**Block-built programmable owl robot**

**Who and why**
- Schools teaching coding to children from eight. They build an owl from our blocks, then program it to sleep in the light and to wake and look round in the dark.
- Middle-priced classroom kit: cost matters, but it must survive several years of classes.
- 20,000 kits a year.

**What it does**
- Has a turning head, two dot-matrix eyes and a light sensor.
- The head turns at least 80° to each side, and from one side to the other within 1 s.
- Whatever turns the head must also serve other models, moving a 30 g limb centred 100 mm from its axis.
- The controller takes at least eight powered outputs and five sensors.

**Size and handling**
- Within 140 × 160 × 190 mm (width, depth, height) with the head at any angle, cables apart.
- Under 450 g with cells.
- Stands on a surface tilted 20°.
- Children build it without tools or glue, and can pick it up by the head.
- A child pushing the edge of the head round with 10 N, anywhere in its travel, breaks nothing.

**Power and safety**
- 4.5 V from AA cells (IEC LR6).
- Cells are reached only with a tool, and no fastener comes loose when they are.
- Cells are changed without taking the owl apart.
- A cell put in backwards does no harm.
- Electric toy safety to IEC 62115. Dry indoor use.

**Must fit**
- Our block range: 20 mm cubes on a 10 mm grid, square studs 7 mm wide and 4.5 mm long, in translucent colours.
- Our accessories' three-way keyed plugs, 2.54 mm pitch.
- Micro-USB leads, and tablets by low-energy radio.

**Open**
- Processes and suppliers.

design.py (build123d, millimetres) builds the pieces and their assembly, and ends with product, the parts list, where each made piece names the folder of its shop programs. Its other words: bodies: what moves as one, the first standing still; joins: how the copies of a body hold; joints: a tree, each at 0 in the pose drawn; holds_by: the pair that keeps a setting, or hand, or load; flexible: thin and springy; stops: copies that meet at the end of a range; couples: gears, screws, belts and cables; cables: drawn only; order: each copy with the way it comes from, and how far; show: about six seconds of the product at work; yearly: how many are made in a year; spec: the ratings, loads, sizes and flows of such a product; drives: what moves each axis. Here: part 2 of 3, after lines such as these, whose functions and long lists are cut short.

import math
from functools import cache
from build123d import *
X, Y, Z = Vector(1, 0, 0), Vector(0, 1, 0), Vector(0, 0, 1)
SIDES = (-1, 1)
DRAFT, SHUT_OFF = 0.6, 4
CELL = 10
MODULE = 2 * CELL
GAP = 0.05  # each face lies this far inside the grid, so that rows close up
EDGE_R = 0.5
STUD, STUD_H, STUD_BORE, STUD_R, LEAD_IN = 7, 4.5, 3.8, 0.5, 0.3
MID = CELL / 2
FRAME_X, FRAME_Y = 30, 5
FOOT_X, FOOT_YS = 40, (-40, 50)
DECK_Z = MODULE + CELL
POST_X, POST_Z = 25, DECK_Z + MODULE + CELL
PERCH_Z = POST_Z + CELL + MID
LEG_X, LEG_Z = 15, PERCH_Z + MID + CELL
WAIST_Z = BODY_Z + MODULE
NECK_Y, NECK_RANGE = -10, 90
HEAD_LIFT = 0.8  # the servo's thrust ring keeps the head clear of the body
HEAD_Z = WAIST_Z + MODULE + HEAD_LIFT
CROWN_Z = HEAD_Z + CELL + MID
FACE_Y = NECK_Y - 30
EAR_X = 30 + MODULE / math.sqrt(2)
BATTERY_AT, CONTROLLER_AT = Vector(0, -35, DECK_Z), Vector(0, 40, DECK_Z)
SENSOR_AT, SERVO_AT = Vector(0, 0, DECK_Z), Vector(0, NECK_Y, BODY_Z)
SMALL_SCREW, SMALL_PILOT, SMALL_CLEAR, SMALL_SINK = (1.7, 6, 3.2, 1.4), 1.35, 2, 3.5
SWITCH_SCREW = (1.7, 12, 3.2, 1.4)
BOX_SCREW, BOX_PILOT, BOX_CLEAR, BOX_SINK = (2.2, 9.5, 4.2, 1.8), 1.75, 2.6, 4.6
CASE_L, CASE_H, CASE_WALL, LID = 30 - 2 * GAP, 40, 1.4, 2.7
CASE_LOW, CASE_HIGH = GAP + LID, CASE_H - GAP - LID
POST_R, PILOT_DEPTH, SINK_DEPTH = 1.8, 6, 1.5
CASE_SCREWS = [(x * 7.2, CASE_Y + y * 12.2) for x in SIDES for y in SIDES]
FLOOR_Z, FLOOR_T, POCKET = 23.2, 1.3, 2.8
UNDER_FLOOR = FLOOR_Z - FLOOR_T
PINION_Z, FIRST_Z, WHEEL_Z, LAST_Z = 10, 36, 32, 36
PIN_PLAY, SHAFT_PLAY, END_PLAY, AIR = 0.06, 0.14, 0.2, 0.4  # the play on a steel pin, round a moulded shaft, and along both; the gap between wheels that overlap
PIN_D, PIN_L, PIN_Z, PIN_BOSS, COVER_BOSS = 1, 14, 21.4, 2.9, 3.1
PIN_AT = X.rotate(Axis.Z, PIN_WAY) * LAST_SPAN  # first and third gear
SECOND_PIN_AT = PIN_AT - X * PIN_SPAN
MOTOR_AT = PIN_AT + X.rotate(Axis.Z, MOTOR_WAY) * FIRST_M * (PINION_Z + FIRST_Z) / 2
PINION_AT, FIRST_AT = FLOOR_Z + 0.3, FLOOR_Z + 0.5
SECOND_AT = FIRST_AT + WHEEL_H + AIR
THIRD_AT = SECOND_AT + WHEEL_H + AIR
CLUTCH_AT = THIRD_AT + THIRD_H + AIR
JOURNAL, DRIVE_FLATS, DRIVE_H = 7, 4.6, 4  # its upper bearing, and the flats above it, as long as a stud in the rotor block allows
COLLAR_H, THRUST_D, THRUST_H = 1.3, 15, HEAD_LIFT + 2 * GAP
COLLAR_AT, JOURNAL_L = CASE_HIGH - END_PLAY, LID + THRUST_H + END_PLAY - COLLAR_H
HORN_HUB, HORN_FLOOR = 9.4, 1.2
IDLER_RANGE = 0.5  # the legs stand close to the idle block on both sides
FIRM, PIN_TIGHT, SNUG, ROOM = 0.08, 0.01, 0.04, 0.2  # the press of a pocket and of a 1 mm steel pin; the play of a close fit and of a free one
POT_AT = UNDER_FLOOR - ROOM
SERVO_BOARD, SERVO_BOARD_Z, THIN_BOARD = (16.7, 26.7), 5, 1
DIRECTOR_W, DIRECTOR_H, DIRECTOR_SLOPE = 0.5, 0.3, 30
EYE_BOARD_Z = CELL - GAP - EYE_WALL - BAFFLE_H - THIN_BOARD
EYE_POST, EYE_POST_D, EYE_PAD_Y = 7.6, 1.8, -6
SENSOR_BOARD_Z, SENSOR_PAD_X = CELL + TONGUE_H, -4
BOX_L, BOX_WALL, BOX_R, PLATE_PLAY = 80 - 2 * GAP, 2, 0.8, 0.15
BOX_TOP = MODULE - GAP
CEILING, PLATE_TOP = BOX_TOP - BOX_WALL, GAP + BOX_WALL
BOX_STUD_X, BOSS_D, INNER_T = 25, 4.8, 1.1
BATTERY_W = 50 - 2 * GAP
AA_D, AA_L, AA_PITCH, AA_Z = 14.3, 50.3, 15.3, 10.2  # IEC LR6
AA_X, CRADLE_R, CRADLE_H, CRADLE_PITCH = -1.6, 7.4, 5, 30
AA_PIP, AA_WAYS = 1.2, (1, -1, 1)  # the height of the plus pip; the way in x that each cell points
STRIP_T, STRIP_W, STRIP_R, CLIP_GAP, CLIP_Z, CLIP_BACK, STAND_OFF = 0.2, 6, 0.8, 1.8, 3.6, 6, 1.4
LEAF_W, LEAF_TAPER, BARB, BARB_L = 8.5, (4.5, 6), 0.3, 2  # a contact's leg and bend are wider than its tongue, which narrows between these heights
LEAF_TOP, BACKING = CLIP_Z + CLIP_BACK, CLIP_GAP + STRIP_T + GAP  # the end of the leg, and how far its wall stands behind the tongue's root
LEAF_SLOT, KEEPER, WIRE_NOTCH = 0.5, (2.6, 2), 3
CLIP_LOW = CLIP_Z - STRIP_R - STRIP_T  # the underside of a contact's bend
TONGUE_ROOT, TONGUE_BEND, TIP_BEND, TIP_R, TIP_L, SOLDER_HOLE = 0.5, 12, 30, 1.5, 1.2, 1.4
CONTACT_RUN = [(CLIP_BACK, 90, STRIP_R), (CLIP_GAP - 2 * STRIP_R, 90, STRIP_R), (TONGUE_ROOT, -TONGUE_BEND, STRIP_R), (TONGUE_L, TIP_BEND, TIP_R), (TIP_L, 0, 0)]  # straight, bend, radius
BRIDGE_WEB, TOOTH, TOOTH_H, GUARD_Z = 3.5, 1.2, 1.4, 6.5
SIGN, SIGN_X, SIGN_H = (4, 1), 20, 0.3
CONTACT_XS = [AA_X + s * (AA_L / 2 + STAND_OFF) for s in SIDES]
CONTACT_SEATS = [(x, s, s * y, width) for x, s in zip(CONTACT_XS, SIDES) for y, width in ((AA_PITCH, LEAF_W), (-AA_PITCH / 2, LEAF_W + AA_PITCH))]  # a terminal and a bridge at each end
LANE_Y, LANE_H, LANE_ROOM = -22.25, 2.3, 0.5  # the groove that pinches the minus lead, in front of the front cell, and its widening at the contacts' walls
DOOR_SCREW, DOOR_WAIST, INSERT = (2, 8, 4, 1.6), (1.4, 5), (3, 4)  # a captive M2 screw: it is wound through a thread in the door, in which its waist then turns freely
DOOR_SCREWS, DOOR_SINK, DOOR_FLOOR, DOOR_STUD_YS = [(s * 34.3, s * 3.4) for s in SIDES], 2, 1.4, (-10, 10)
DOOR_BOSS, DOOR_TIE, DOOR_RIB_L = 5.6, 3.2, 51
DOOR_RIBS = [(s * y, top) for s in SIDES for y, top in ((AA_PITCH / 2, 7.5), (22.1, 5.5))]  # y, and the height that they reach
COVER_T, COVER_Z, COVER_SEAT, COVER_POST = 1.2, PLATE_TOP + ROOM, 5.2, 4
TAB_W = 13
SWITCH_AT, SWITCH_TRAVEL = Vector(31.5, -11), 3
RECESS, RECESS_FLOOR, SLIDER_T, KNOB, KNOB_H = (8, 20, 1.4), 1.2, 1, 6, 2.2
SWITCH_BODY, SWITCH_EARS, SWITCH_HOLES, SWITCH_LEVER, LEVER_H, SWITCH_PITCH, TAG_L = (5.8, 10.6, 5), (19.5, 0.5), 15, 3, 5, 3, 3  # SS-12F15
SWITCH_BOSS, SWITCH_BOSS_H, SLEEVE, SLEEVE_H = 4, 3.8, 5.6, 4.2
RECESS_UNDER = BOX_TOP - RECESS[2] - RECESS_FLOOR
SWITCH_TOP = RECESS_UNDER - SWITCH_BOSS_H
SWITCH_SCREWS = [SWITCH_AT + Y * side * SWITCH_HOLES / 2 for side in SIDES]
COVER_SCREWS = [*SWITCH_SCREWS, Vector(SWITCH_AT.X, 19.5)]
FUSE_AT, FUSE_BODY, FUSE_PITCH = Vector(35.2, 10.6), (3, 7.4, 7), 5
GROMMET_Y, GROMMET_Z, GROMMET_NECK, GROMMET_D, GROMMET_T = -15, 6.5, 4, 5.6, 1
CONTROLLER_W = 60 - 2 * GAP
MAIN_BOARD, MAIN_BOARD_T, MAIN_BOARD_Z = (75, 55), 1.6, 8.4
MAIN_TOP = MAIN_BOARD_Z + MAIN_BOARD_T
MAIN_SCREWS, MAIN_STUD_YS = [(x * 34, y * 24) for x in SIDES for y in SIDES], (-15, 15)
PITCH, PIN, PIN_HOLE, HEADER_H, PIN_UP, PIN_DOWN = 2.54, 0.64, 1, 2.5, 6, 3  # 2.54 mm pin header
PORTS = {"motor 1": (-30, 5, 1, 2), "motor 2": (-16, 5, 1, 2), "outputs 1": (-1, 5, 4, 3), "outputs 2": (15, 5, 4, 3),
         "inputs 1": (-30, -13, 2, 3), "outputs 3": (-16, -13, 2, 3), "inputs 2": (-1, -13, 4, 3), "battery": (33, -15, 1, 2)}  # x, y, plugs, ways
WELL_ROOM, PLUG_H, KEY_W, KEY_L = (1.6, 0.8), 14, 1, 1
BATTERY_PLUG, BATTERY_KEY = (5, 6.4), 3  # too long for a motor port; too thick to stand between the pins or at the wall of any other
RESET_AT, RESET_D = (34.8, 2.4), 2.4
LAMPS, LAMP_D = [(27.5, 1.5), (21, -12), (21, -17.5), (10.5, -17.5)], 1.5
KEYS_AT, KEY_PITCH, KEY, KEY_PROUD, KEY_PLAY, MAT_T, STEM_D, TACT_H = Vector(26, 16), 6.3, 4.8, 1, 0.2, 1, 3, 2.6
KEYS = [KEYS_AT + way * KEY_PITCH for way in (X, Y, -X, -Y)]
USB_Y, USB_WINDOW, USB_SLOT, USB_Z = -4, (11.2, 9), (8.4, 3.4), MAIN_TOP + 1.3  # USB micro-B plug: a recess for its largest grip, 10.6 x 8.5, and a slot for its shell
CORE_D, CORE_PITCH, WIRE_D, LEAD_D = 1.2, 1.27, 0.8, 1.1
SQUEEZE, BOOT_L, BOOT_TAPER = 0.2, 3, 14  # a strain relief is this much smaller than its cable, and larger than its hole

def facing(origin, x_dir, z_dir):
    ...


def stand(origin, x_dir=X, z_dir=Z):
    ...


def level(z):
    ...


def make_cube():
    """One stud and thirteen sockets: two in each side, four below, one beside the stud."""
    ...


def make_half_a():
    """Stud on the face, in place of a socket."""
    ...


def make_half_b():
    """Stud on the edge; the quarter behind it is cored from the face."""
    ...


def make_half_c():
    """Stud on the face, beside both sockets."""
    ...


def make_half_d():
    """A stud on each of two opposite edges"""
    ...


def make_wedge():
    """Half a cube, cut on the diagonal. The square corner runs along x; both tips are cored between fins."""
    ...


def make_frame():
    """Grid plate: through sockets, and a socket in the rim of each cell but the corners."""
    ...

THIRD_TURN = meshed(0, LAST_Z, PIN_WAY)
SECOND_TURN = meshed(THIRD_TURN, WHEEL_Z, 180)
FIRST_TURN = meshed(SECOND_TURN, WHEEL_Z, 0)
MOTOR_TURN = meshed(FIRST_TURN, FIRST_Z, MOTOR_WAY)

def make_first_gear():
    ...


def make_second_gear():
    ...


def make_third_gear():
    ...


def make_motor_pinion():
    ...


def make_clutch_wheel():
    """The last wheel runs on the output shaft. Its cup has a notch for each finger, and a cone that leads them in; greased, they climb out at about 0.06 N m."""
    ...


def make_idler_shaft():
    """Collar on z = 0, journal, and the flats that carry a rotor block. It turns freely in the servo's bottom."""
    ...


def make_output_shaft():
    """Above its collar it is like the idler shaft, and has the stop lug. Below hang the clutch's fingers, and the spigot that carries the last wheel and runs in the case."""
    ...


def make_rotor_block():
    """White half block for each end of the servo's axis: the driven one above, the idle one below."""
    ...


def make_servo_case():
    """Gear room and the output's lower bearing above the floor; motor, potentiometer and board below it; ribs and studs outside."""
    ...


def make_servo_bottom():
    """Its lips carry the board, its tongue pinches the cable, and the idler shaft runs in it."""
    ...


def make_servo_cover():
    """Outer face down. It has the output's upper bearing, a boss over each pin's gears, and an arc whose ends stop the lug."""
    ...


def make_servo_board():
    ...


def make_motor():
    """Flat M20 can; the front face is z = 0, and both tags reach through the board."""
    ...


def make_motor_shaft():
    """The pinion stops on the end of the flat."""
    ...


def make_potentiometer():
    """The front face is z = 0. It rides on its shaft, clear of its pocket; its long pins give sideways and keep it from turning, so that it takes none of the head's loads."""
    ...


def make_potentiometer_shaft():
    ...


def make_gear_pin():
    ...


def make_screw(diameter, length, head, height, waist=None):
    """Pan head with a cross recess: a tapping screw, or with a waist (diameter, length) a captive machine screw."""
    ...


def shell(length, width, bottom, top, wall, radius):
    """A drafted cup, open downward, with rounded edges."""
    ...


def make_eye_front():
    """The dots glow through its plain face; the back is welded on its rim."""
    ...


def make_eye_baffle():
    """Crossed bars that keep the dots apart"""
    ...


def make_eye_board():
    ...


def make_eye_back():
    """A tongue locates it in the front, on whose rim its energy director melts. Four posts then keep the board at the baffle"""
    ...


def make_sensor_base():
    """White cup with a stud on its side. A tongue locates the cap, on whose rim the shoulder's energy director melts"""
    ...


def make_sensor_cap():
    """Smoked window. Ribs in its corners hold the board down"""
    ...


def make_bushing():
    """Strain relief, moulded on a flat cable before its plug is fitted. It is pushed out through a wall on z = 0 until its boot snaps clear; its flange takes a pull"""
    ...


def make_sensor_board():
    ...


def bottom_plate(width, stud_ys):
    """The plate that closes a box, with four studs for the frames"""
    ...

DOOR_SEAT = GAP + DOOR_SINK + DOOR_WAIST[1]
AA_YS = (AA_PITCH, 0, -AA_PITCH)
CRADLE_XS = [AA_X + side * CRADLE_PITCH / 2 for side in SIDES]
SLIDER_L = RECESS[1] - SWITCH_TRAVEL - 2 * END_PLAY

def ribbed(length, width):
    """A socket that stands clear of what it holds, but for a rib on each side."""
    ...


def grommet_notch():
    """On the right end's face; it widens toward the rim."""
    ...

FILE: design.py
def make_battery_case():
    cup, fuse, notch = shell(BOX_L, BATTERY_W, GAP, BOX_TOP, BOX_WALL, BOX_R), ribbed(*FUSE_BODY[:2]), grommet_notch()
    growth, front = 2 * (CEILING - CLIP_Z) * math.tan(math.radians(DRAFT)), LANE_Y + LEAD_D / 2 - GAP
    across, plus_ends = BATTERY_W / 2 - 0.75 * BOX_WALL - front, [(CONTACT_XS[way > 0], y, way) for y, way in zip(AA_YS, AA_WAYS)]
    cheeks = [(x, side, y + edge * ((width + TOOTH) / 2 + BARB)) for x, side, y, width in CONTACT_SEATS for edge in SIDES]
    with BuildPart() as case:
        add(cup)
        with BuildSketch(level(CEILING)):  # a keeper on each side of each tongue, which also stops a cell before the tongue lies flat
            with Locations(*[(x + side * (CLIP_GAP + STRIP_T) / 2, y) for x, side in zip(CONTACT_XS, SIDES) for y in AA_YS]):
                with GridLocations(0, STRIP_W + KEEPER[1] + 2 * KEY_PLAY, 1, 2):
                    Rectangle(*KEEPER)
        extrude(amount=GUARD_Z - CEILING, taper=DRAFT)
        with BuildSketch(level(GUARD_Z)):  # slots behind the keepers, in whose ends the contacts' barbs bite
            for x, side, y, width in CONTACT_SEATS:
                with Locations((x + side * BACKING, y)):
                    Rectangle(2 * LEAF_SLOT, width + KEY_PLAY)
        extrude(amount=LEAF_TOP - GUARD_Z, taper=DRAFT, mode=Mode.SUBTRACT)
        with BuildSketch(level(CEILING)):  # walls that the contacts' legs lean on, with a cheek on each side of each contact
            with Locations(*[(x + side * (BACKING + INNER_T / 2), front + LANE_ROOM) for x, side in zip(CONTACT_XS, SIDES)]):
                Rectangle(INNER_T + growth, across - LANE_ROOM, align=(Align.CENTER, Align.MIN))
            with Locations(*[(x + side * (CLIP_GAP + STRIP_T) / 2, y) for x, side, y in cheeks]):
                Rectangle(KEEPER[0], TOOTH + growth)
        extrude(amount=CLIP_Z - CEILING, taper=DRAFT)
        with BuildSketch(level(CLIP_Z)):  # a tooth on each cheek; the door lies just under them
            with Locations(*[(x + side * CLIP_GAP / 2, y) for x, side, y in cheeks]):
                Rectangle(CLIP_GAP - 2 * GAP, TOOTH)
        extrude(amount=-TOOTH_H)
        with BuildSketch(level(CLIP_Z)):  # a notch behind each terminal for its wire
            with Locations(*[(x + side * BACKING, side * AA_PITCH) for x, side in zip(CONTACT_XS, SIDES)]):
                Rectangle(WIRE_NOTCH, WIRE_NOTCH)
        extrude(amount=SOLDER_Z + LEAD_D - CLIP_Z, taper=DRAFT, mode=Mode.SUBTRACT)
        with BuildSketch(level(CEILING)):  # two ribs at each plus contact pass the pip, and keep a cell's flat end off the tongue
            with Locations(*[(x, y) for x, y, _ in plus_ends]):
                with GridLocations(0, STRIP_W + TOOTH + 2 * KEY_PLAY, 1, 2):
                    Rectangle(2 * (STAND_OFF + AA_PIP), TOOTH)
            with Locations((AA_X, 0)):
                Rectangle(AA_L + 2 * STAND_OFF + CLIP_GAP, BATTERY_W, mode=Mode.INTERSECT)
        extrude(amount=GUARD_Z - CEILING, taper=DRAFT)
        rib_ends = case.edges().filter_by(Axis.Y).filter_by_position(Axis.Z, GUARD_Z - GAP, GUARD_Z + GAP)
        chamfer(rib_ends.filter_by_position(Axis.X, AA_X - AA_L / 2, AA_X + AA_L / 2), AA_PIP)
        with BuildSketch(level(CEILING)):  # a raised plus or minus over each end of each cell
            for y, way in zip(AA_YS, AA_WAYS):
                with Locations(*[(AA_X + side * SIGN_X, y) for side in SIDES]):
                    Rectangle(*SIGN, rotation=90)
                with Locations((AA_X + way * SIGN_X, y)):
                    Rectangle(*SIGN)
        extrude(amount=-SIGN_H)
        with BuildSketch(level(CEILING)):  # cradles
            with Locations(*[(x, front) for x in CRADLE_XS]):
                Rectangle(INNER_T + 0.1, across, align=(Align.CENTER, Align.MIN))
        extrude(amount=-CRADLE_H, taper=DRAFT)
        with Locations(*[(AA_X, y, AA_Z) for y in AA_YS]):
            Cylinder(CRADLE_R, CRADLE_PITCH + 2 * INNER_T, rotation=(0, 90, 0), mode=Mode.SUBTRACT)
        with BuildSketch(level(CEILING)):  # the rib of the minus lead's groove
            with Locations((AA_X, front)):
                Rectangle(AA_L + 2 * STAND_OFF + CLIP_GAP, INNER_T, align=(Align.CENTER, Align.MIN))
        extrude(amount=-LANE_H, taper=DRAFT)
        with BuildSketch(level(CEILING)):  # bosses for the brass inserts, tied to the walls beside them
            with Locations(*DOOR_SCREWS):
                Circle(DOOR_BOSS / 2)
            with Locations((CONTACT_XS[0] - BACKING - INNER_T, DOOR_SCREWS[0][1])):
                Rectangle(BOX_WALL, DOOR_TIE)
        extrude(amount=DOOR_SEAT - CEILING, taper=DRAFT)
        with BuildSketch(level(CEILING)):
            with Locations(*[(math.copysign(BOX_L / 2 - BOX_WALL, x), y) for x, y in DOOR_SCREWS]):
                Rectangle(2 * BOX_WALL - 1, DOOR_TIE)
        extrude(amount=DOOR_SEAT + 1 - CEILING, taper=DRAFT)
        with BuildSketch(level(DOOR_SEAT)):
            with Locations(*DOOR_SCREWS):
                Circle(INSERT[0] / 2)
        extrude(amount=CEILING - DOOR_SEAT, taper=DRAFT, mode=Mode.SUBTRACT)
        with BuildSketch(level(CEILING)):  # floor of the switch's recess
            with Locations(SWITCH_AT):
                RectangleRounded(RECESS[0] + 2 * INNER_T, RECESS[1] + 2 * INNER_T, 1)
        extrude(amount=RECESS_UNDER - CEILING)
        with BuildSketch(level(BOX_TOP)):
            with Locations(SWITCH_AT):
                RectangleRounded(*RECESS[:2], EDGE_R)
        extrude(amount=-RECESS[2], mode=Mode.SUBTRACT)
        with Locations(SWITCH_AT + Z * BOX_TOP):
            Box(SLEEVE + 2 * ROOM, SLEEVE + SWITCH_TRAVEL + 2 * END_PLAY, CELL, mode=Mode.SUBTRACT)
        with BuildSketch(level(CEILING)):  # bosses for the switch and the wiring cover
            with Locations(*COVER_SCREWS):
                Circle(SWITCH_BOSS / 2)
        extrude(amount=SWITCH_TOP - CEILING, taper=DRAFT)
        with BuildSketch(level(SWITCH_TOP)):
            with Locations(*COVER_SCREWS):
                Circle(SMALL_PILOT / 2 + SNUG / 2)
        extrude(amount=SWITCH_BOSS_H + ROOM, taper=DRAFT, mode=Mode.SUBTRACT)
        with BuildSketch(level(CEILING)):  # the fuse's pocket
            with Locations(FUSE_AT):
                RectangleRounded(*[size + 2 * (INNER_T + ROOM) for size in FUSE_BODY[:2]], 1)
                add(fuse, mode=Mode.SUBTRACT)
        extrude(amount=-POCKET)
        with Locations((-BOX_L / 2, 0, GAP)):  # notch for the door's finger tab
            Box(2 * BOX_WALL + 1, TAB_W + 2 * KEY_PLAY, 2 * (BOX_WALL + KEY_PLAY), mode=Mode.SUBTRACT)
        extrude(notch, amount=-2 * BOX_WALL, mode=Mode.SUBTRACT)
    return case.part


def make_battery_door():
    """Its three rails keep the cells in their cradles, and the contacts in their slots; ribs between and beside the cells carry the studs' pull to the screws."""
    plate, edge = bottom_plate(BATTERY_W, DOOR_STUD_YS), BOX_L / 2 - BOX_WALL - PLATE_PLAY
    with BuildPart() as door:
        add(plate)
        for length, top in ((AA_L + 2 * (STAND_OFF + CLIP_GAP), CLIP_LOW - ROOM), (AA_L - 2 * AA_PIP, AA_Z - CRADLE_R)):
            with BuildSketch(level(PLATE_TOP)):
                with Locations(*[(AA_X, y) for y in AA_YS]):
                    Rectangle(length, INNER_T)
            extrude(amount=top - PLATE_TOP)
        for y, top in DOOR_RIBS:
            with BuildSketch(level(PLATE_TOP)):
                with Locations((AA_X, y)):
                    Rectangle(DOOR_RIB_L, INNER_T + 0.1)
            extrude(amount=top - PLATE_TOP, taper=DRAFT)
        for diameter, top in ((BOX_SINK + 2 * INNER_T, PLATE_TOP + DOOR_FLOOR), (BOX_CLEAR + 2 * INNER_T, DOOR_SEAT)):
            with BuildSketch(level(PLATE_TOP)):
                with Locations(*DOOR_SCREWS):
                    Circle(diameter / 2)
            extrude(amount=top - PLATE_TOP, taper=DRAFT)
        with Locations((-edge, 0, GAP)):
            Box(BOX_WALL, TAB_W, BOX_WALL, align=(Align.MAX, Align.CENTER, Align.MIN))
        with Locations(*[facing((x, y, GAP), X, -Z) for x, y in DOOR_SCREWS]):
            CounterBoreHole(DOOR_SCREW[0] / 2, BOX_SINK / 2, DOOR_SINK)
        with BuildSketch(level(DOOR_SEAT)):  # room for the thread of a screw that is undone
            with Locations(*DOOR_SCREWS):
                Circle(BOX_CLEAR / 2)
        extrude(amount=PLATE_TOP + DOOR_FLOOR - DOOR_SEAT, taper=DRAFT, mode=Mode.SUBTRACT)
    return door.part


def make_wiring_cover():
    """It shuts switch, fuse and wires off from the cells' bay, and holds the lead's strain relief in its notch. Two of its posts clamp the switch's ears"""
    start, edge, top = CONTACT_XS[1] + CLIP_GAP + STRIP_T + ROOM, BOX_L / 2 - BOX_WALL - PLATE_PLAY, COVER_Z + COVER_T
    with BuildPart() as cover:
        with BuildSketch(level(COVER_Z)):
            with Locations(((start + edge) / 2, 0)):
                RectangleRounded(edge - start, BATTERY_W - 2 * (BOX_WALL + PLATE_PLAY), EDGE_R)
            with Locations(DOOR_SCREWS[1]):
                Circle(BOX_SINK / 2 + INNER_T + ROOM, mode=Mode.SUBTRACT)
                Rectangle(MID, BOX_SINK, align=(Align.MIN, Align.CENTER), mode=Mode.SUBTRACT)
            with Locations((edge, GROMMET_Y)):
                Rectangle(2 * BOX_WALL, GROMMET_NECK)
        extrude(amount=COVER_T)
        with Locations((edge + BOX_WALL, GROMMET_Y, GAP)):  # the tongue in the notch
            Box(BOX_WALL - 2 * PLATE_PLAY, GROMMET_NECK, GROMMET_Z - GROMMET_NECK / 2 - GAP, align=(Align.MAX, Align.CENTER, Align.MIN))
        for at in COVER_SCREWS:
            reach = SWITCH_TOP - SWITCH_EARS[1] if at in SWITCH_SCREWS else SWITCH_TOP
            for diameter, end in ((SMALL_SINK + 2 * INNER_T, COVER_SEAT + COVER_T), (COVER_POST + ROOM, reach)):
                with BuildSketch(level(top)):
                    with Locations(at):
                        Circle(diameter / 2)
                extrude(amount=end - top, taper=DRAFT)
            with Locations(facing(at + Z * COVER_Z, X, -Z)):
                Hole(SMALL_SINK / 2, COVER_SEAT - COVER_Z)
            with BuildSketch(level(COVER_SEAT)):
                with Locations(at):
                    Circle(SMALL_CLEAR / 2 + GAP)
            extrude(amount=reach - COVER_SEAT, taper=DRAFT, mode=Mode.SUBTRACT)
    return cover.part


def contact_profile():
    """Side view of a contact: down its wall as a leg, round a free bend, and up as a tongue."""
    point, way, inner, outer = Vector(-CLIP_GAP - STRIP_T / 2, LEAF_TOP), -Y, [], []
    across = lambda heading: Z.cross(heading) * STRIP_T / 2
    ends = [Edge.make_line(point - across(way), point + across(way))]
    for straight, bend, radius in CONTACT_RUN:
        start, point = point, point + way * straight
        stations = [(point, way)]
        if bend:
            centre = point + Z.cross(way) * math.copysign(radius + STRIP_T / 2, bend)
            stations += [(centre + (point - centre).rotate(Axis.Z, a), way.rotate(Axis.Z, a)) for a in (bend / 2, bend)]
        for edges, side in ((inner, 1), (outer, -1)):
            edges.append(Edge.make_line(start + across(way) * side, point + across(way) * side))
            if bend:
                edges.append(Edge.make_three_point_arc(*[p + across(w) * side for p, w in stations]))
        point, way = stations[-1]
    return Face(Wire(inner + outer + ends + [Edge.make_line(point - across(way), point + across(way))]))


SOLDER_Z = LEAF_TOP - 1.6
LEAF_BACK = Plane.YZ.offset(-CLIP_GAP - STRIP_T)


def contact_leaf():
    """Leg, bend and tongue spring as one. The tongue narrows to pass between the keepers; its root is x = 0."""
    profile, (wide, narrow) = contact_profile(), LEAF_TAPER
    with BuildPart() as leaf:
        extrude(Plane.XZ * profile, amount=LEAF_W / 2, both=True)
        with BuildSketch(Plane.YZ.offset(-CLIP_GAP / 2)):
            Polygon((LEAF_W / 2, wide), (LEAF_W / 2, CEILING), (STRIP_W / 2, CEILING), (STRIP_W / 2, narrow), align=None)
            mirror(about=Plane.YZ)
        extrude(amount=CELL, mode=Mode.SUBTRACT)
    return leaf.part


def barbs(width):
    """A barb on each outer edge of a contact of this width."""
    with BuildSketch() as pair:
        Polygon((width / 2, LEAF_TOP), (width / 2, LEAF_TOP - BARB_L), (width / 2 + BARB, LEAF_TOP - BARB_L), align=None)
        mirror(about=Plane.YZ)
    return pair.sketch


def make_terminal():
    """Contact for one cell, with a hole for its wire"""
    leaf, pair = contact_leaf(), barbs(LEAF_W)
    with BuildPart() as terminal:
        add(leaf)
        extrude(LEAF_BACK * pair, amount=STRIP_T, dir=X)
        with Locations((-CLIP_GAP, 0, SOLDER_Z)):
            Cylinder(SOLDER_HOLE / 2, 4 * STRIP_T, rotation=(0, 90, 0), mode=Mode.SUBTRACT)
    return terminal.part


def make_bridge():
    """Two contacts on one web, which join two cells"""
    leaf, pair = contact_leaf(), barbs(LEAF_W + AA_PITCH)
    with BuildPart() as bridge:
        with GridLocations(0, AA_PITCH, 1, 2):
            add(leaf)
        with Locations((-CLIP_GAP, 0, LEAF_TOP)):
            Box(STRIP_T, AA_PITCH, BRIDGE_WEB, align=(Align.MAX, Align.CENTER, Align.MAX))
        extrude(LEAF_BACK * pair, amount=STRIP_T, dir=X)
    return bridge.part


def make_slider():
    """Switch cap, on the recess's floor; its sleeve goes down over the lever."""
    socket = ribbed(SWITCH_LEVER, SWITCH_LEVER)
    with BuildPart() as slider:
        with BuildSketch():
            RectangleRounded(RECESS[0] - 0.5, SLIDER_L, EDGE_R)
        extrude(amount=SLIDER_T)
        with BuildSketch():
            RectangleRounded(KNOB, KNOB, EDGE_R)
        extrude(amount=KNOB_H)
        fillet(slider.faces().sort_by(Axis.Z)[-1].edges(), LEAD_IN)
        with BuildSketch():
            Rectangle(SLEEVE, SLEEVE)
        extrude(amount=-SLEEVE_H, taper=DRAFT)
        extrude(level(-SLEEVE_H) * socket, amount=SLEEVE_H + KNOB_H - SLIDER_T, mode=Mode.SUBTRACT)
    return slider.part


def make_switch():
    """Slide switch with two ears; its top is z = 0."""
    with BuildPart() as switch:
        Box(*SWITCH_BODY, align=(Align.CENTER, Align.CENTER, Align.MAX))
        Box(SWITCH_BODY[0], *SWITCH_EARS, align=(Align.CENTER, Align.CENTER, Align.MAX))
        with GridLocations(0, SWITCH_HOLES, 1, 2):
            Hole(SMALL_CLEAR / 2)
        Box(SWITCH_LEVER + 0.1, SWITCH_LEVER + SWITCH_TRAVEL, 2 * SWITCH_LEVER, mode=Mode.SUBTRACT)
        with Locations((0, 0, -SWITCH_BODY[2] - TAG_L / 2)):
            with GridLocations(0, SWITCH_PITCH, 1, 3):
                Box(1, 0.4, TAG_L)
    return switch.part


def make_switch_lever():
    with BuildPart() as lever:
        with BuildSketch(level(-SWITCH_LEVER)):
            Rectangle(SWITCH_LEVER, SWITCH_LEVER)
        extrude(amount=SWITCH_LEVER + LEVER_H)
        chamfer(lever.faces().sort_by(Axis.Z)[-1].edges(), LEAD_IN)
    return lever.part


def make_fuse():
    """Radial resettable fuse; its top is z = 0."""
    with BuildPart() as fuse:
        Box(*FUSE_BODY, align=(Align.CENTER, Align.CENTER, Align.MAX))
        with Locations((0, 0, -FUSE_BODY[2] - 1)):
            with GridLocations(0, FUSE_PITCH, 1, 2):
                Cylinder(0.3, 2)
    return fuse.part


def make_cell():
    with BuildPart() as cell:
        with BuildSketch():
            Circle(AA_D / 2)
        extrude(amount=AA_L - AA_PIP)
        chamfer(cell.edges().filter_by(GeomType.CIRCLE), 0.4)
        with BuildSketch():
            Circle(2.55)
        extrude(amount=AA_L)
    return cell.part


def make_insert():
    """Knurled brass insert; its face is z = 0."""
    with BuildPart() as insert:
        Cylinder(INSERT[0] / 2, INSERT[1], align=(Align.CENTER, Align.CENTER, Align.MAX))
        Hole(DOOR_SCREW[0] / 2)
    return insert.part


def make_grommet():
    """Strain relief, moulded on the twin lead: a flange on each side of the wall, and a boot outside."""
    with BuildPart() as grommet:
        Cylinder((GROMMET_NECK + SQUEEZE) / 2, BOX_WALL)
        with Locations(*[(0, 0, side * (BOX_WALL + GROMMET_T) / 2) for side in SIDES]):
            Cylinder(GROMMET_D / 2, GROMMET_T)
        with BuildSketch(level(BOX_WALL / 2 + GROMMET_T)):
            Circle((GROMMET_NECK + 2 * SQUEEZE) / 2)
        extrude(amount=BOOT_L, taper=BOOT_TAPER / 2)
        with BuildSketch():
            SlotOverall(2 * LEAD_D - SQUEEZE, LEAD_D - SQUEEZE)
        extrude(amount=CELL, both=True, mode=Mode.SUBTRACT)
    return grommet.part


# ================================================================ Controller
def port_pins(name):
    """Each plug's pins in a port, from the front."""
    x, y, plugs, ways = PORTS[name]
    return [[Vector(x + (i - (plugs - 1) / 2) * PITCH, y + (k - (ways - 1) / 2) * PITCH) for k in range(ways)] for i in range(plugs)]


def well_size(name):
    """A port's opening at the top; a single plug has room for the fingers."""
    _, _, plugs, ways = PORTS[name]
    if name == "battery":
        return tuple(size + WELL_ROOM[1] for size in BATTERY_PLUG)
    return max(plugs, 2) * PITCH + WELL_ROOM[0], ways * PITCH + WELL_ROOM[1]


WELL_Z = MAIN_TOP + HEADER_H + 0.2


def key_of(name):
    """The end in y at which a port's plugs have their key, and its width."""
    return (1, BATTERY_KEY) if name == "battery" else (-1, KEY_W)


def well_outline(name):
    """The opening, with a groove for each plug's key."""
    (x, y, plugs, _), (length, width), (end, key) = PORTS[name], well_size(name), key_of(name)
    with BuildSketch() as well:
        with Locations((x, y)):
            Rectangle(length, width)
        with Locations((x, y + end * width / 2)):
            with GridLocations(PITCH, 0, plugs, 1):
                Rectangle(key + 0.5, 2 * KEY_L)
    return well.sketch


def make_controller_top():
    cup, wells = shell(BOX_L, CONTROLLER_W, GAP, BOX_TOP, BOX_WALL, BOX_R), [level(BOX_TOP) * well_outline(name).face() for name in PORTS]
    with BuildPart() as top:
        add(cup)
        with BuildSketch(level(CEILING)):
            for name, (x, y, _, _) in PORTS.items():
                length, width = well_size(name)
                with Locations((x, y + key_of(name)[0] * KEY_L / 2)):
                    RectangleRounded(length + 2 * INNER_T, width + KEY_L + 2 * INNER_T, 1)
        extrude(amount=WELL_Z - CEILING, taper=DRAFT)
        extrude(wells, amount=WELL_Z - BOX_TOP, taper=DRAFT, mode=Mode.SUBTRACT)
        with BuildSketch(level(CEILING)):
            with Locations(*MAIN_SCREWS):
                Circle(BOSS_D / 2)
        extrude(amount=MAIN_TOP - CEILING, taper=DRAFT)
        with Locations(*[(x, y, MAIN_TOP) for x, y in MAIN_SCREWS]):
            Cylinder(BOX_PILOT / 2, 2 * (CEILING - MAIN_TOP - 0.4), mode=Mode.SUBTRACT)
        with BuildSketch(level(BOX_TOP)):
            with Locations(*LAMPS):
                Circle(LAMP_D / 2)
            with Locations(RESET_AT):
                Circle(RESET_D / 2)
            with Locations(*KEYS):
                RectangleRounded(KEY + 2 * KEY_PLAY, KEY + 2 * KEY_PLAY, EDGE_R + KEY_PLAY)
        extrude(amount=-BOX_WALL, mode=Mode.SUBTRACT)
        for size, depth in ((USB_WINDOW, INNER_T), (USB_SLOT, BOX_WALL + AIR)):
            with BuildSketch(Plane.YZ.offset(BOX_L / 2)):
                with Locations((USB_Y, USB_Z)):
                    RectangleRounded(*size, 1.5)
            extrude(amount=-depth, mode=Mode.SUBTRACT)
    return top.part


MAIN_SEAT = MAIN_BOARD_Z - DOOR_FLOOR
MAIN_PROPS = [(-23, -4), (7, -4), (27, -6), tuple(KEYS_AT)[:2]]


def make_controller_bottom():
    """Hollow posts take the screws; props carry the board under the ports and keys"""
    plate = bottom_plate(CONTROLLER_W, MAIN_STUD_YS)
    with BuildPart() as bottom:
        add(plate)
        with BuildSketch(level(PLATE_TOP)):
            with Locations(*MAIN_SCREWS):
                Circle(BOX_SINK / 2 + INNER_T + 0.1)
            with Locations(*MAIN_PROPS):
                Circle(STEM_D / 2)
        extrude(amount=MAIN_BOARD_Z - PLATE_TOP, taper=DRAFT)
        with BuildSketch(level(GAP)):
            with Locations(*MAIN_SCREWS):
                Circle(BOX_SINK / 2 + 0.1)
        extrude(amount=MAIN_SEAT - GAP, taper=DRAFT, mode=Mode.SUBTRACT)
        with Locations(*MAIN_SCREWS):
            Hole(BOX_CLEAR / 2)
    return bottom.part


def make_controller_board():
    pins = [pin for name in PORTS for plug in port_pins(name) for pin in plug]
    with BuildPart() as board:
        with BuildSketch():
            RectangleRounded(*MAIN_BOARD, 1)
            with Locations(*MAIN_SCREWS):
                Circle(BOX_CLEAR / 2, mode=Mode.SUBTRACT)
            with Locations(*pins):
                Circle(PIN_HOLE / 2, mode=Mode.SUBTRACT)
        extrude(amount=MAIN_BOARD_T)
    return board.part


def make_key_mat():
    """Four keys on a soft cross, which a post holds up against the lid; z = 0 is the lid's underside."""
    arm = 2 * KEY_PITCH + KEY + 2 * MAT_T
    with BuildPart() as mat:
        with BuildSketch():
            with PolarLocations(0, 2, angular_range=180):
                RectangleRounded(arm, KEY + 2 * MAT_T, 1)
        extrude(amount=-MAT_T)
        with BuildSketch():
            with PolarLocations(KEY_PITCH, 4):
                RectangleRounded(KEY, KEY, EDGE_R)
        extrude(amount=BOX_WALL + KEY_PROUD)
        with BuildSketch(level(-MAT_T)):
            with PolarLocations(KEY_PITCH, 4):
                Circle(STEM_D / 2)
        extrude(amount=MAIN_TOP + TACT_H + MAT_T - CEILING, taper=1)
        with BuildSketch(level(-MAT_T)):
            Circle(STEM_D / 2)
        extrude(amount=MAIN_TOP + MAT_T - CEILING, taper=1)
    return mat.part


def make_header(plugs, ways):
    """It stands on z = 0."""
    with BuildPart() as header:
        Box(plugs * PITCH, ways * PITCH, HEADER_H, align=(Align.CENTER, Align.CENTER, Align.MIN))
        with BuildSketch(level(-PIN_DOWN)):
            with GridLocations(PITCH, PITCH, plugs, ways):
                Rectangle(PIN, PIN)
        extrude(amount=PIN_DOWN + HEADER_H + PIN_UP)
    return header.part


def make_plug(port):
    """Crimp housing for this port, with a key at one end; it stands on z = 0."""
    ways, (end, key) = PORTS[port][3], key_of(port)
    thickness, length = BATTERY_PLUG if port == "battery" else (PITCH - 0.1, ways * PITCH)
    with BuildPart() as plug:
        with BuildSketch():
            Rectangle(thickness, length)
            with Locations((0, end * length / 2)):
                Rectangle(key, 2 * KEY_L)
        extrude(amount=PLUG_H)
        with GridLocations(0, PITCH, 1, ways):
            Box(PIN - SNUG, PIN - SNUG, 2 * PIN_UP + 1, mode=Mode.SUBTRACT)
    return plug.part


# Which plug sits where: port, and its place in the port
PLUGS = {"servo": ("outputs 1", 0), "right eye": ("outputs 1", 1), "sensor": ("inputs 1", 1), "left eye": ("outputs 3", 1), "battery": ("battery", 0)}


def plug_at(user):
    port, place = PLUGS[user]
    pins = port_pins(port)[place]
    return CONTROLLER_AT + (pins[0] + pins[-1]) / 2 + Z * (MAIN_TOP + HEADER_H)


def header_at(*names):
    return [Pos(CONTROLLER_AT + Vector(*PORTS[name][:2], MAIN_TOP)) for name in names]


EYES = [facing((side * MODULE, FACE_Y + CELL, HEAD_Z + CELL), X, -Y) for side in SIDES]

if __name__ == "__main__":
    cube, wedge, frame, rotor = make_cube(), make_wedge(), make_frame(), make_rotor_block()
    half_a, half_b, half_c, half_d = make_half_a(), make_half_b(), make_half_c(), make_half_d()
    eye_front, eye_baffle, eye_board, eye_back = make_eye_front(), make_eye_baffle(), make_eye_board(), make_eye_back()
    small_screw, box_screw, cell, terminal, bridge = make_screw(*SMALL_SCREW), make_screw(*BOX_SCREW), make_cell(), make_terminal(), make_bridge()
    wide_header, narrow_header, power_header, plug = make_header(4, 3), make_header(2, 3), make_header(1, 2), make_plug("outputs 1")
    bushing, gear_pin, insert = make_bushing(), make_gear_pin(), make_insert()
    switch_screw, door_screw = make_screw(*SWITCH_SCREW), make_screw(*DOOR_SCREW, DOOR_WAIST)
    battery, controller, sensor, servo = Pos(BATTERY_AT), Pos(CONTROLLER_AT), Pos(SENSOR_AT), Pos(SERVO_AT)
    left_wall, right_wall = CONTACT_XS
    lower, upper, horn_reach = WAIST_Z - CELL, WAIST_Z + CELL, THRUST_H + DRIVE_H + HORN_FLOOR
    assembly = Compound(children=[
        *[Pos(side * FOOT_X, y, CELL) * cube for side in SIDES for y in FOOT_YS],  # Green cube
        *[Pos(side * FRAME_X, FRAME_Y, DECK_Z - MID) * frame for side in SIDES],  # Grid frame
        *[stand((side * 30, 0, DECK_Z), Y * side, X * side) * wedge for side in SIDES],  # Brace wedge
        *[stand((side * MODULE, 0, DECK_Z + CELL), -Z, X * side) * cube for side in SIDES],  # White cube
        *[stand((side * POST_X, 0, POST_Z), Z * side, -X * side) * half_d for side in SIDES],  # Blue half block D
        Pos(0, 0, PERCH_Z) * half_d,  # Blue half block D-3
        stand((-2 * MODULE, 0, PERCH_Z), X, -Z) * half_b,  # Blue half block B-1
        Pos(MODULE, 0, PERCH_Z) * half_b,  # Blue half block B-2
        Pos(-MODULE, 0, PERCH_Z) * half_c,  # Blue half block C-1
        stand((2 * MODULE, 0, PERCH_Z), -X, -Z) * half_a,  # Blue half block A-1
        *[stand((side * LEG_X, 0, LEG_Z), -Z * side, X) * half_b for side in SIDES],  # Orange half block B
        *[stand((side * MODULE, NECK_Y - MODULE, upper), Z, Y) * cube for side in SIDES],  # Red cube
        *[stand((side * MODULE, NECK_Y, upper), -Z, Y) * cube for side in SIDES],  # Red cube
        stand((-MODULE, NECK_Y, lower), Z, -Y) * cube,  # Red cube-5
        stand((MODULE, NECK_Y, lower), -X, -Z) * cube,  # Red cube-6
        stand((-MODULE, NECK_Y + MODULE, lower), Z, -Y) * cube,  # Red cube-7
        stand((MODULE, NECK_Y + MODULE, lower), X, -Y) * cube,  # Red cube-8
        *[stand((side * MODULE, NECK_Y - CELL, WAIST_Z), -X, -Y) * wedge for side in SIDES],  # Belly wedge
        *[stand((side * MODULE, NECK_Y + CELL, WAIST_Z), -X, Y) * wedge for side in SIDES],  # Shoulder wedge
        *[stand((side * MODULE, NECK_Y + 30, WAIST_Z), -X, -Z) * wedge for side in SIDES],  # Tail wedge
        stand((0, FACE_Y + MID, upper), X, -Y) * half_b,  # Orange half block B-3
        stand((0, FACE_Y + MID, lower), X, -Y) * half_c,  # Orange half block C-1
        stand((0, NECK_Y, CROWN_Z), Y, Z) * half_a,  # Violet half block A-1
        stand((0, FACE_Y + CELL, HEAD_Z + CELL), Z, Y) * cube,  # Red cube-9
        *[stand((side * MODULE, NECK_Y - CELL, CROWN_Z), X, -Z) * half_d for side in SIDES],  # Orange half block D
        stand((-MODULE, NECK_Y + CELL, CROWN_Z), -Y, Z) * half_b,  # Orange half block B-4
        stand((MODULE, NECK_Y + CELL, CROWN_Z), -X, Z) * half_b,  # Orange half block B-5
        stand((0, NECK_Y + 15, HEAD_Z + CELL), Z, -Y) * half_c,  # Orange half block C-2
        stand((0, FACE_Y, HEAD_Z), -X, Z) * wedge,  # Beak wedge-1
        *[stand((side * EAR_X, NECK_Y - CELL, CROWN_Z), Y * side * outer, Z - X * side) * wedge for side in SIDES for outer in (1, -1)],  # Ear wedge
        *[Location(eye.offset(DIRECTOR_H)) * eye_front for eye in EYES],  # Eye front
        *[Location(eye.offset(EYE_BOARD_Z + THIN_BOARD)) * eye_baffle for eye in EYES],  # Eye baffle
        *[Location(eye.offset(EYE_BOARD_Z)) * eye_board for eye in EYES],  # Eye board
        *[Location(eye) * eye_back for eye in EYES],  # Eye back
        *[Location(eye) * Pos(0, EYE_PAD_Y, GAP) * bushing for eye in EYES],  # Cable bushing
        sensor * stand((SENSOR_PAD_X, 0, GAP), Y) * bushing,  # Cable bushing-3
        sensor * make_sensor_base(),  # Sensor base-1
        sensor * Pos(0, 0, SENSOR_BOARD_Z) * make_sensor_board(),  # Light sensor board-1
        sensor * Pos(0, 0, CELL + DIRECTOR_H) * make_sensor_cap(),  # Sensor window cap-1
        servo * make_servo_case(),  # Servo case-1
        servo * Pos(0, 0, GAP) * make_servo_bottom(),  # Servo bottom-1
        servo * stand((0, 0, CASE_H - GAP), -X, -Z) * make_servo_cover(),  # Servo cover-1
        servo * Pos(0, 0, SERVO_BOARD_Z) * make_servo_board(),  # Servo board-1
        servo * Pos(MOTOR_AT + Z * UNDER_FLOOR) * make_motor(),  # Motor-1
        servo * Pos(MOTOR_AT + Z * UNDER_FLOOR) * Rot(0, 0, MOTOR_TURN) * make_motor_shaft(),  # Motor shaft-1
        servo * Pos(MOTOR_AT + Z * PINION_AT) * Rot(0, 0, MOTOR_TURN) * make_motor_pinion(),  # Motor pinion-1
        *[servo * Pos(at + Z * PIN_Z) * gear_pin for at in (PIN_AT, SECOND_PIN_AT)],  # Gear pin
        servo * Pos(PIN_AT + Z * FIRST_AT) * Rot(0, 0, FIRST_TURN) * make_first_gear(),  # First gear-1
        servo * Pos(SECOND_PIN_AT + Z * SECOND_AT) * Rot(0, 0, SECOND_TURN) * make_second_gear(),  # Second gear-1
        servo * Pos(PIN_AT + Z * THIRD_AT) * Rot(0, 0, THIRD_TURN) * make_third_gear(),  # Third gear-1
        servo * Pos(0, 0, CLUTCH_AT) * make_clutch_wheel(),  # Clutch wheel-1
        servo * Pos(0, 0, COLLAR_AT) * make_output_shaft(),  # Output shaft-1

        servo * stand((0, 0, CASE_H - COLLAR_AT), -X, -Z) * make_idler_shaft(),  # Idler shaft-1
        servo * Pos(0, 0, POT_AT) * make_potentiometer(),  # Potentiometer-1
        servo * Pos(0, 0, POT_AT) * make_potentiometer_shaft(),  # Potentiometer shaft-1
        servo * Pos(0, 0, CASE_H + HEAD_LIFT + MID) * rotor,  # Rotor block-1
        servo * stand((0, 0, -HEAD_LIFT - MID), -X, -Z) * rotor,  # Rotor block-2
        *[servo * Pos(x, y, CASE_H - GAP - SINK_DEPTH) * small_screw for x, y in CASE_SCREWS],  # Servo screw
        *[servo * stand((x, y, GAP + SINK_DEPTH), X, -Z) * small_screw for x, y in CASE_SCREWS],  # Servo screw
        servo * Pos(0, 0, CASE_H - GAP + horn_reach) * small_screw,  # Servo screw-9
        servo * stand((0, 0, GAP - horn_reach), X, -Z) * small_screw,  # Servo screw-10
        battery * make_battery_case(),  # Battery case-1
        battery * make_battery_door(),  # Battery door-1
        battery * make_wiring_cover(),  # Wiring cover-1
        battery * Pos(left_wall, -AA_PITCH) * terminal,  # Battery terminal-1
        battery * stand((right_wall, AA_PITCH), -X) * terminal,  # Battery terminal-2
        battery * Pos(left_wall, AA_PITCH / 2) * bridge,  # Battery bridge contact-1
        battery * stand((right_wall, -AA_PITCH / 2), -X) * bridge,  # Battery bridge contact-2
        *[battery * stand((AA_X - way * AA_L / 2, y, AA_Z), Y, X * way) * cell for y, way in zip(AA_YS, AA_WAYS)],  # Cell
        battery * Pos(SWITCH_AT + Z * SWITCH_TOP) * make_switch(),  # Power switch-1
        battery * Pos(SWITCH_AT + Vector(0, SWITCH_TRAVEL / 2, SWITCH_TOP)) * make_switch_lever(),  # Power switch lever-1
        battery * Pos(SWITCH_AT + Vector(0, SWITCH_TRAVEL / 2, BOX_TOP - RECESS[2])) * make_slider(),  # Switch slider-1
        *[battery * stand(at + Z * COVER_SEAT, X, -Z) * switch_screw for at in COVER_SCREWS],  # Switch screw
        battery * Pos(FUSE_AT + Z * CEILING) * make_fuse(),  # Fuse-1
        battery * stand(((BOX_L - BOX_WALL) / 2 - GAP, GROMMET_Y, GROMMET_Z), Y, X) * make_grommet(),  # Grommet-1
        *[battery * stand((x, y, DOOR_SEAT), X, -Z) * insert for x, y in DOOR_SCREWS],  # Door insert
        *[battery * stand((x, y, GAP + DOOR_SINK), X, -Z) * door_screw for x, y in DOOR_SCREWS],  # Door screw
        controller * make_controller_top(),  # Controller top-1
        controller * make_controller_bottom(),  # Controller bottom-1
        controller * Pos(0, 0, MAIN_BOARD_Z) * make_controller_board(),  # Controller board-1
        controller * Pos(KEYS_AT + Z * CEILING) * make_key_mat(),  # Key mat-1
        *[controller * stand((x, y, MAIN_SEAT), X, -Z) * box_screw for x, y in MAIN_SCREWS],  # Box screw
        *[at * wide_header for at in header_at("outputs 1", "outputs 2", "inputs 2")],  # Wide header
        *[at * narrow_header for at in header_at("inputs 1", "outputs 3")],  # Narrow header
        *[at * power_header for at in header_at("battery", "motor 1", "motor 2")],  # Power header
        *[Pos(plug_at(user)) * plug for user in ("servo", "right eye", "sensor", "left eye")],  # Cable plug
        Pos(plug_at("battery")) * make_plug("battery"),  # Battery plug-1
    ])


def copies(name, *numbers):
    return [f"{name}-{n}" for n in numbers]


def moulded(folder, material, finish):
    return {"folder": folder, "material": material, "finish": finish}


def put(names, way=Z, travel=30):
    return {"put": names if isinstance(names, list) else [names], "from": list(way), "travel": travel}


def group(name, first, *steps):
    return {"group": name, "steps": [{"put": [first]}, *steps]}


def hinge(name, at):
    return {"name": name, "type": "hinge", "on": "base", "moves": name, "at": list(SERVO_AT + at), "axis": list(Z)}


def cable(diameter, finish, *stations):
    """Each station: body, point, heading."""
    return {"d": diameter, "finish": finish, "through": [[body, list(Vector(point)), list(Vector(way).normalized())] for body, point, way in stations]}


def cores(user, pitch, stations):
    """Each core's way, to its own pin of the plug; the first core is the signal, or the battery's plus. Each station: body, point, heading, and the way from the first core to the last."""
    port, place = PLUGS[user]
    pins, ways = port_pins(port)[place], []
    for k, pin in enumerate(pins):
        ways.append([])
        for body, point, way, wide in stations:
            way, wide = Vector(way).normalized(), Vector(wide)
            ways[-1].append((body, Vector(point) + (wide - way * wide.dot(way)).normalized() * (k - (len(pins) - 1) / 2) * pitch, way))
        ways[-1].append(("base", CONTROLLER_AT + pin + Z * (MAIN_TOP + HEADER_H + PLUG_H), -Z))
    return ways


def flat_cable(user, *stations):
    return [cable(CORE_D, WHITE, *way) for way in cores(user, CORE_PITCH, stations)]


def out_of_eye(eye):
    """From the pads on the board, through the bushing, and on under the head plate."""
    return [("head", eye.from_local_coords((0, EYE_PAD_Y, z)), Y, X) for z in (EYE_BOARD_Z, -2, -30)]


def in_battery_box(*stations):
    return [("base", BATTERY_AT + point, way) for point, way in stations]


SWITCH_TAGS = [SWITCH_AT + Vector(0, k * SWITCH_PITCH, SWITCH_TOP - SWITCH_BODY[2] - TAG_L + WIRE_D) for k in (0, 1)]
FUSE_TAGS = [FUSE_AT + Vector(0, side * FUSE_PITCH / 2, CEILING - FUSE_BODY[2] - 2) for side in SIDES]
TERMINAL_BACK = CLIP_GAP + STRIP_T + LEAD_D / 2
MINUS_TAG, PLUS_TAG = [Vector(x + side * TERMINAL_BACK, side * AA_PITCH, SOLDER_Z) for x, side in zip(CONTACT_XS, SIDES)]
LANE = Vector(0, LANE_Y, CEILING - LANE_H / 2)
PLUS_LEAD, MINUS_LEAD = cores("battery", LEAD_D, [
    *[("base", BATTERY_AT + Vector(BOX_L / 2 + x, GROMMET_Y, GROMMET_Z), X, -Y) for x in (-BOX_WALL - GROMMET_T, GROMMET_T + BOOT_L)],
    ("base", (55, -45, 51), (7, 4, 10), X - Y), ("base", (64, -38, 67), (1, 5, 10), X), ("base", (66, -26, 88), (0, 8, 10), X),
    ("base", (63, -4, 99), (-3, 10, 0), X), ("base", (42, 21, 85), (-6, 4, -8), X + Y)])

RED, ORANGE, YELLOW, GREEN, BLUE, VIOLET = [f"translucent {tint} plastic" for tint in ("#e8300f", "#f58208", "#f0d00c", "#0fa56a", "#3862dc", "#5a46b4")]
WHITE = "white plastic"
MOTOR = "DC motor FF-M20 4.5 V 0.6 A, 10000 rpm, 1.3 mN m stall"
POTENTIOMETER = "servo potentiometer 5 kOhm linear, 9 mm, 220 degrees, long pins"
SWITCH = "slide switch SPDT 2 A 30 V with detent and mounting ears"
STUD_JOINS = [  # the block with the stud, then the one with the socket
    *[(f"Green cube-{n}", f"Grid frame-{(n + 1) // 2}") for n in (1, 2, 3, 4)],
    *[(box, frame) for box in ("Battery door-1", "Controller bottom-1") for frame in copies("Grid frame", 1, 2)],
    *[(f"{a}-{n}", f"{b}-{n}") for n in (1, 2) for a, b in (("Brace wedge", "Grid frame"), ("White cube", "Brace wedge"), ("Blue half block D", "White cube"),
                                                           ("Belly wedge", "Red cube"), ("Eye back", "Orange half block D"))],
    ("Sensor base-1", "White cube-2"), ("Blue half block D-1", "Blue half block C-1"), ("Blue half block D-2", "Blue half block B-2"),
    ("Blue half block D-3", "Blue half block C-1"), ("Blue half block D-3", "Blue half block B-2"),
    ("Blue half block B-1", "Blue half block C-1"), ("Blue half block B-2", "Blue half block A-1"),
    ("Blue half block C-1", "Orange half block B-1"), ("Orange half block B-1", "Red cube-5"),
    ("Orange half block B-2", "Blue half block B-2"), ("Red cube-6", "Orange half block B-2"),
    *[pair for n in (1, 2) for pair in ((f"Red cube-{n}", f"Red cube-{n + 2}"), (f"Red cube-{n + 2}", f"Shoulder wedge-{n}"), (f"Shoulder wedge-{n}", f"Red cube-{n + 6}"),
                                        (f"Red cube-{n + 6}", f"Red cube-{n + 4}"), (f"Tail wedge-{n}", f"Red cube-{n + 6}"))],
    ("Red cube-5", "Belly wedge-1"), ("Orange half block B-3", "Red cube-2"),
    *[("Servo case-1", block) for block in [*copies("Red cube", 3, 4, 5, 6), "Orange half block C-1"]],
    *[(block, "Violet half block A-1") for block in ("Red cube-9", "Orange half block D-1", "Orange half block B-5", "Orange half block C-2")],
    ("Violet half block A-1", "Rotor block-1"), ("Orange half block D-2", "Red cube-9"), ("Orange half block B-4", "Orange half block D-1"), ("Beak wedge-1", "Red cube-9"),
    ("Orange half block D-1", "Ear wedge-1"), ("Ear wedge-1", "Ear wedge-2"), ("Orange half block D-2", "Ear wedge-3"), ("Ear wedge-3", "Ear wedge-4"),
]
HEADERS = [*copies("Wide header", 1, 2, 3), *copies("Narrow header", 1, 2), *copies("Power header", 1, 2, 3)]
CONTACTS = [*copies("Battery terminal", 1, 2), *copies("Battery bridge contact", 1, 2)]

product = {
    "name": "Block-built programmable owl robot (construction toy)",
    "yearly": 20000,
    "pieces": {
        "Green cube": moulded("cube", "PC", GREEN),
        "Red cube": moulded("cube", "PC", RED),
        "White cube": moulded("cube", "PC", WHITE),
        "Blue half block A": moulded("half_a", "PC", BLUE),
        "Violet half block A": moulded("half_a", "PC", VIOLET),
        **{f"{colour} half block {kind}": moulded(f"half_{kind.lower()}", "PC", finish) for colour, finish in (("Blue", BLUE), ("Orange", ORANGE)) for kind in "BCD"},
        **{f"{use} wedge": moulded("wedge", "PC", YELLOW) for use in ("Brace", "Belly", "Shoulder", "Tail", "Beak", "Ear")},
        "Grid frame": moulded("grid_frame", "ABS", WHITE),
        "Eye front": moulded("eye_front", "ABS", WHITE),
        "Eye baffle": moulded("eye_baffle", "ABS", "black plastic"),
        "Eye board": {"folder": "eye_board", "material": "FR4", "finish": "green"},
        "Eye back": moulded("eye_back", "ABS", WHITE),
        "Sensor base": moulded("sensor_base", "PC", WHITE),
        "Light sensor board": {"folder": "sensor_board", "material": "FR4", "finish": "white"},
        "Sensor window cap": moulded("sensor_cap", "PC", "clear #6e6a60 plastic"),
        "Servo case": moulded("servo_case", "ABS", WHITE),
        "Servo bottom": moulded("servo_bottom", "ABS", WHITE),
        "Servo cover": moulded("servo_cover", "PC", WHITE),
        "Servo board": {"folder": "servo_board", "material": "FR4", "finish": "green"},
        "Rotor block": moulded("rotor_block", "PC", WHITE),
        "Motor pinion": moulded("motor_pinion", "acetal (POM)", WHITE),
        "First gear": moulded("first_gear", "acetal (POM)", WHITE),
        "Second gear": moulded("second_gear", "acetal (POM)", WHITE),
        "Third gear": moulded("third_gear", "acetal (POM)", WHITE),
        "Clutch wheel": moulded("clutch_wheel", "acetal (POM)", WHITE),
        "Output shaft": moulded("output_shaft", "acetal (POM)", WHITE),
        "Idler shaft": moulded("idler_shaft", "acetal (POM)", WHITE),
        "Motor": {"bought": MOTOR, "finish": "zinc steel", "material": "steel", "grams": 4.7},
        "Motor shaft": {"bought": MOTOR, "finish": "steel", "material": "steel", "grams": 0.1},
        "Potentiometer": {"bought": POTENTIOMETER, "finish": "green plastic", "material": "plastic", "grams": 0.6},
        "Potentiometer shaft": {"bought": POTENTIOMETER, "finish": "steel", "material": "steel", "grams": 0.1},
        "Gear pin": {"bought": f"ISO2338 {PIN_D}x{PIN_L}"},
        "Servo screw": {"bought": f"TAPPING {SMALL_SCREW[0]}x{SMALL_SCREW[1]}"},
        "Switch screw": {"bought": f"TAPPING {SWITCH_SCREW[0]}x{SWITCH_SCREW[1]}"},
        "Box screw": {"bought": f"TAPPING {BOX_SCREW[0]}x{BOX_SCREW[1]}"},
        "Door screw": {"bought": "captive pan-head screw M2 x 8, cross recess, waisted to 1.4, 3 of thread", "finish": "zinc steel", "material": "steel", "grams": 0.25,
                       "threads": [{"male": True, "d": DOOR_SCREW[0], "pitch": 0.4, "from": [0, 0, -DOOR_WAIST[1]], "to": [0, 0, -DOOR_SCREW[1]]}]},
        "Door insert": {"bought": f"INSERT M{DOOR_SCREW[0]}x{INSERT[1]}"},
        "Battery case": moulded("battery_case", "ABS", WHITE),
        "Battery door": moulded("battery_door", "ABS", WHITE),
        "Wiring cover": moulded("wiring_cover", "ABS", WHITE),
        "Switch slider": moulded("switch_slider", "ABS", WHITE),
        "Battery terminal": {"folder": "battery_terminal", "material": "spring steel", "finish": "nickel", "flexible": True},
        "Battery bridge contact": {"folder": "battery_bridge", "material": "spring steel", "finish": "nickel", "flexible": True},
        "Cell": {"bought": "CELL AA", "grams": 23},
        "Power switch": {"bought": SWITCH, "finish": "zinc steel", "material": "steel", "grams": 1},
        "Power switch lever": {"bought": SWITCH, "finish": "black plastic", "material": "plastic", "grams": 0.1},
        "Fuse": {"bought": "resettable PTC fuse 1.1 A 16 V, radial", "finish": "yellow plastic", "material": "plastic", "grams": 0.3},
        "Grommet": {"bought": "strain-relief grommet, moulded on the twin lead, for a 4 mm notch", "finish": "white rubber", "material": "TPE", "grams": 0.1},
        "Cable bushing": {"bought": "strain-relief bushing, moulded on the flat 3-core cable", "finish": "white rubber", "material": "TPE", "grams": 0.1},
        "Controller top": moulded("controller_top", "ABS", WHITE),
        "Controller bottom": moulded("controller_bottom", "ABS", WHITE),
        "Controller board": {"folder": "controller_board", "material": "FR4", "finish": "green"},
        "Key mat": moulded("key_mat", "silicone", "white rubber"),
        **{name: {"bought": f"pin header {size}, 2.54 mm, 3 A", "finish": "gold", "material": "brass", "grams": grams}
           for name, size, grams in (("Wide header", "3 x 4", 0.8), ("Narrow header", "3 x 2", 0.4), ("Power header", "1 x 2", 0.15))},
        "Cable plug": {"bought": "keyed crimp plug, 3 ways, 2.54 mm, 3 A", "finish": WHITE, "material": "plastic", "grams": 0.4},
        "Battery plug": {"bought": "crimp plug with a thick body and a wide key, 2 ways, 2.54 mm, 3 A", "finish": WHITE, "material": "plastic", "grams": 0.5},
    },
    "bodies": {
        "base": [],
        "head": ["Clutch wheel-1", "Output shaft-1", "Potentiometer shaft-1", "Rotor block-1", "Servo screw-9", "Violet half block A-1", "Red cube-9", "Beak wedge-1",
                 "Orange half block C-2", *copies("Orange half block B", 4, 5), *copies("Orange half block D", 1, 2), *copies("Ear wedge", 1, 2, 3, 4), *copies("Cable bushing", 1, 2),
                 *[name for part in ("front", "baffle", "board", "back") for name in copies(f"Eye {part}", 1, 2)]],
        "third gear": ["Third gear-1"], "second gear": ["Second gear-1"], "first gear": ["First gear-1"], "rotor": ["Motor shaft-1", "Motor pinion-1"],
        "idler": ["Idler shaft-1", "Rotor block-2", "Servo screw-10"], "slider": ["Switch slider-1", "Power switch lever-1"],
    },
    "joins": [
        *[[a, b, "press"] for a, b in STUD_JOINS],
        *[[f"Eye back-{n}", f"Eye front-{n}", "weld"] for n in (1, 2)],
        ["Sensor base-1", "Sensor window cap-1", "weld"],
        *[[part, "Servo case-1", "press"] for part in ("Motor-1", *copies("Gear pin", 1, 2))],
        ["Motor shaft-1", "Motor pinion-1", "press"], ["Potentiometer shaft-1", "Output shaft-1", "press"],
        *[[part, "Servo board-1", "solder"] for part in ("Motor-1", "Potentiometer-1")],
        *[[contact, "Battery case-1", "press"] for contact in CONTACTS],
        *[[part, "Battery case-1", "press"] for part in ("Fuse-1", *copies("Door insert", 1, 2))], ["Power switch lever-1", "Switch slider-1", "press"],
        *[[header, "Controller board-1", "solder"] for header in HEADERS],
        *[[f"Cable plug-{n}", header, "press"] for n, header in enumerate(2 * ["Wide header-1"] + copies("Narrow header", 1, 2), 1)],
        ["Battery plug-1", "Power header-1", "press"],
    ],
    # The neck's range is the controller's; its lug meets the cover 5 degrees further on.
    "joints": [
        {"name": "neck", "type": "hinge", "on": "base", "moves": "head", "at": list(SERVO_AT + Z * CASE_HIGH), "axis": list(Z), "range": [-NECK_RANGE, NECK_RANGE]},
        hinge("third gear", PIN_AT + Z * THIRD_AT), hinge("second gear", SECOND_PIN_AT + Z * SECOND_AT), hinge("first gear", PIN_AT + Z * FIRST_AT), hinge("rotor", MOTOR_AT + Z * PINION_AT),
        {**hinge("idler", Z * GAP), "range": [-IDLER_RANGE, IDLER_RANGE]},
        {"name": "power", "type": "slide", "on": "base", "moves": "slider", "at": list(BATTERY_AT + SWITCH_AT + Z * SWITCH_TOP), "axis": list(Y), "range": [-SWITCH_TRAVEL, 0],
         "holds_by": ["Power switch lever-1", "Power switch-1"]},
    ],
    "stops": [*[{"joint": "power", "at": at, "between": ["Power switch lever-1", "Power switch-1"]} for at in (-SWITCH_TRAVEL, 0)],
              *[{"joint": "idler", "at": side * IDLER_RANGE, "between": ["Rotor block-2", f"Orange half block B-{n}"]} for n, side in enumerate((1, -1), 1)]],
    "couples": [
        {"follows": "third gear", "drive": "neck", "ratio": -LAST_Z / PINION_Z, "between": ["Third gear-1", "Clutch wheel-1"]},
        {"follows": "second gear", "drive": "third gear", "ratio": -WHEEL_Z / PINION_Z, "between": ["Second gear-1", "Third gear-1"]},
        {"follows": "first gear", "drive": "second gear", "ratio": -WHEEL_Z / PINION_Z, "between": ["First gear-1", "Second gear-1"]},
        {"follows": "rotor", "drive": "first gear", "ratio": -FIRST_Z / PINION_Z, "between": ["Motor pinion-1", "First gear-1"]},
    ],
    # Gears, bearings and clutch have silicone grease. 133 to 1 at about 0.7 efficiency: 450 degrees a second unloaded, 300 at the rated load, and 0.12 N m stalled, which the clutch cuts to the peak.
    "drives": [{"joint": "neck", "by": ["Motor-1", "Motor shaft-1"], "rated": 0.04, "peak": 0.06, "speed": 300, "brake": False}],
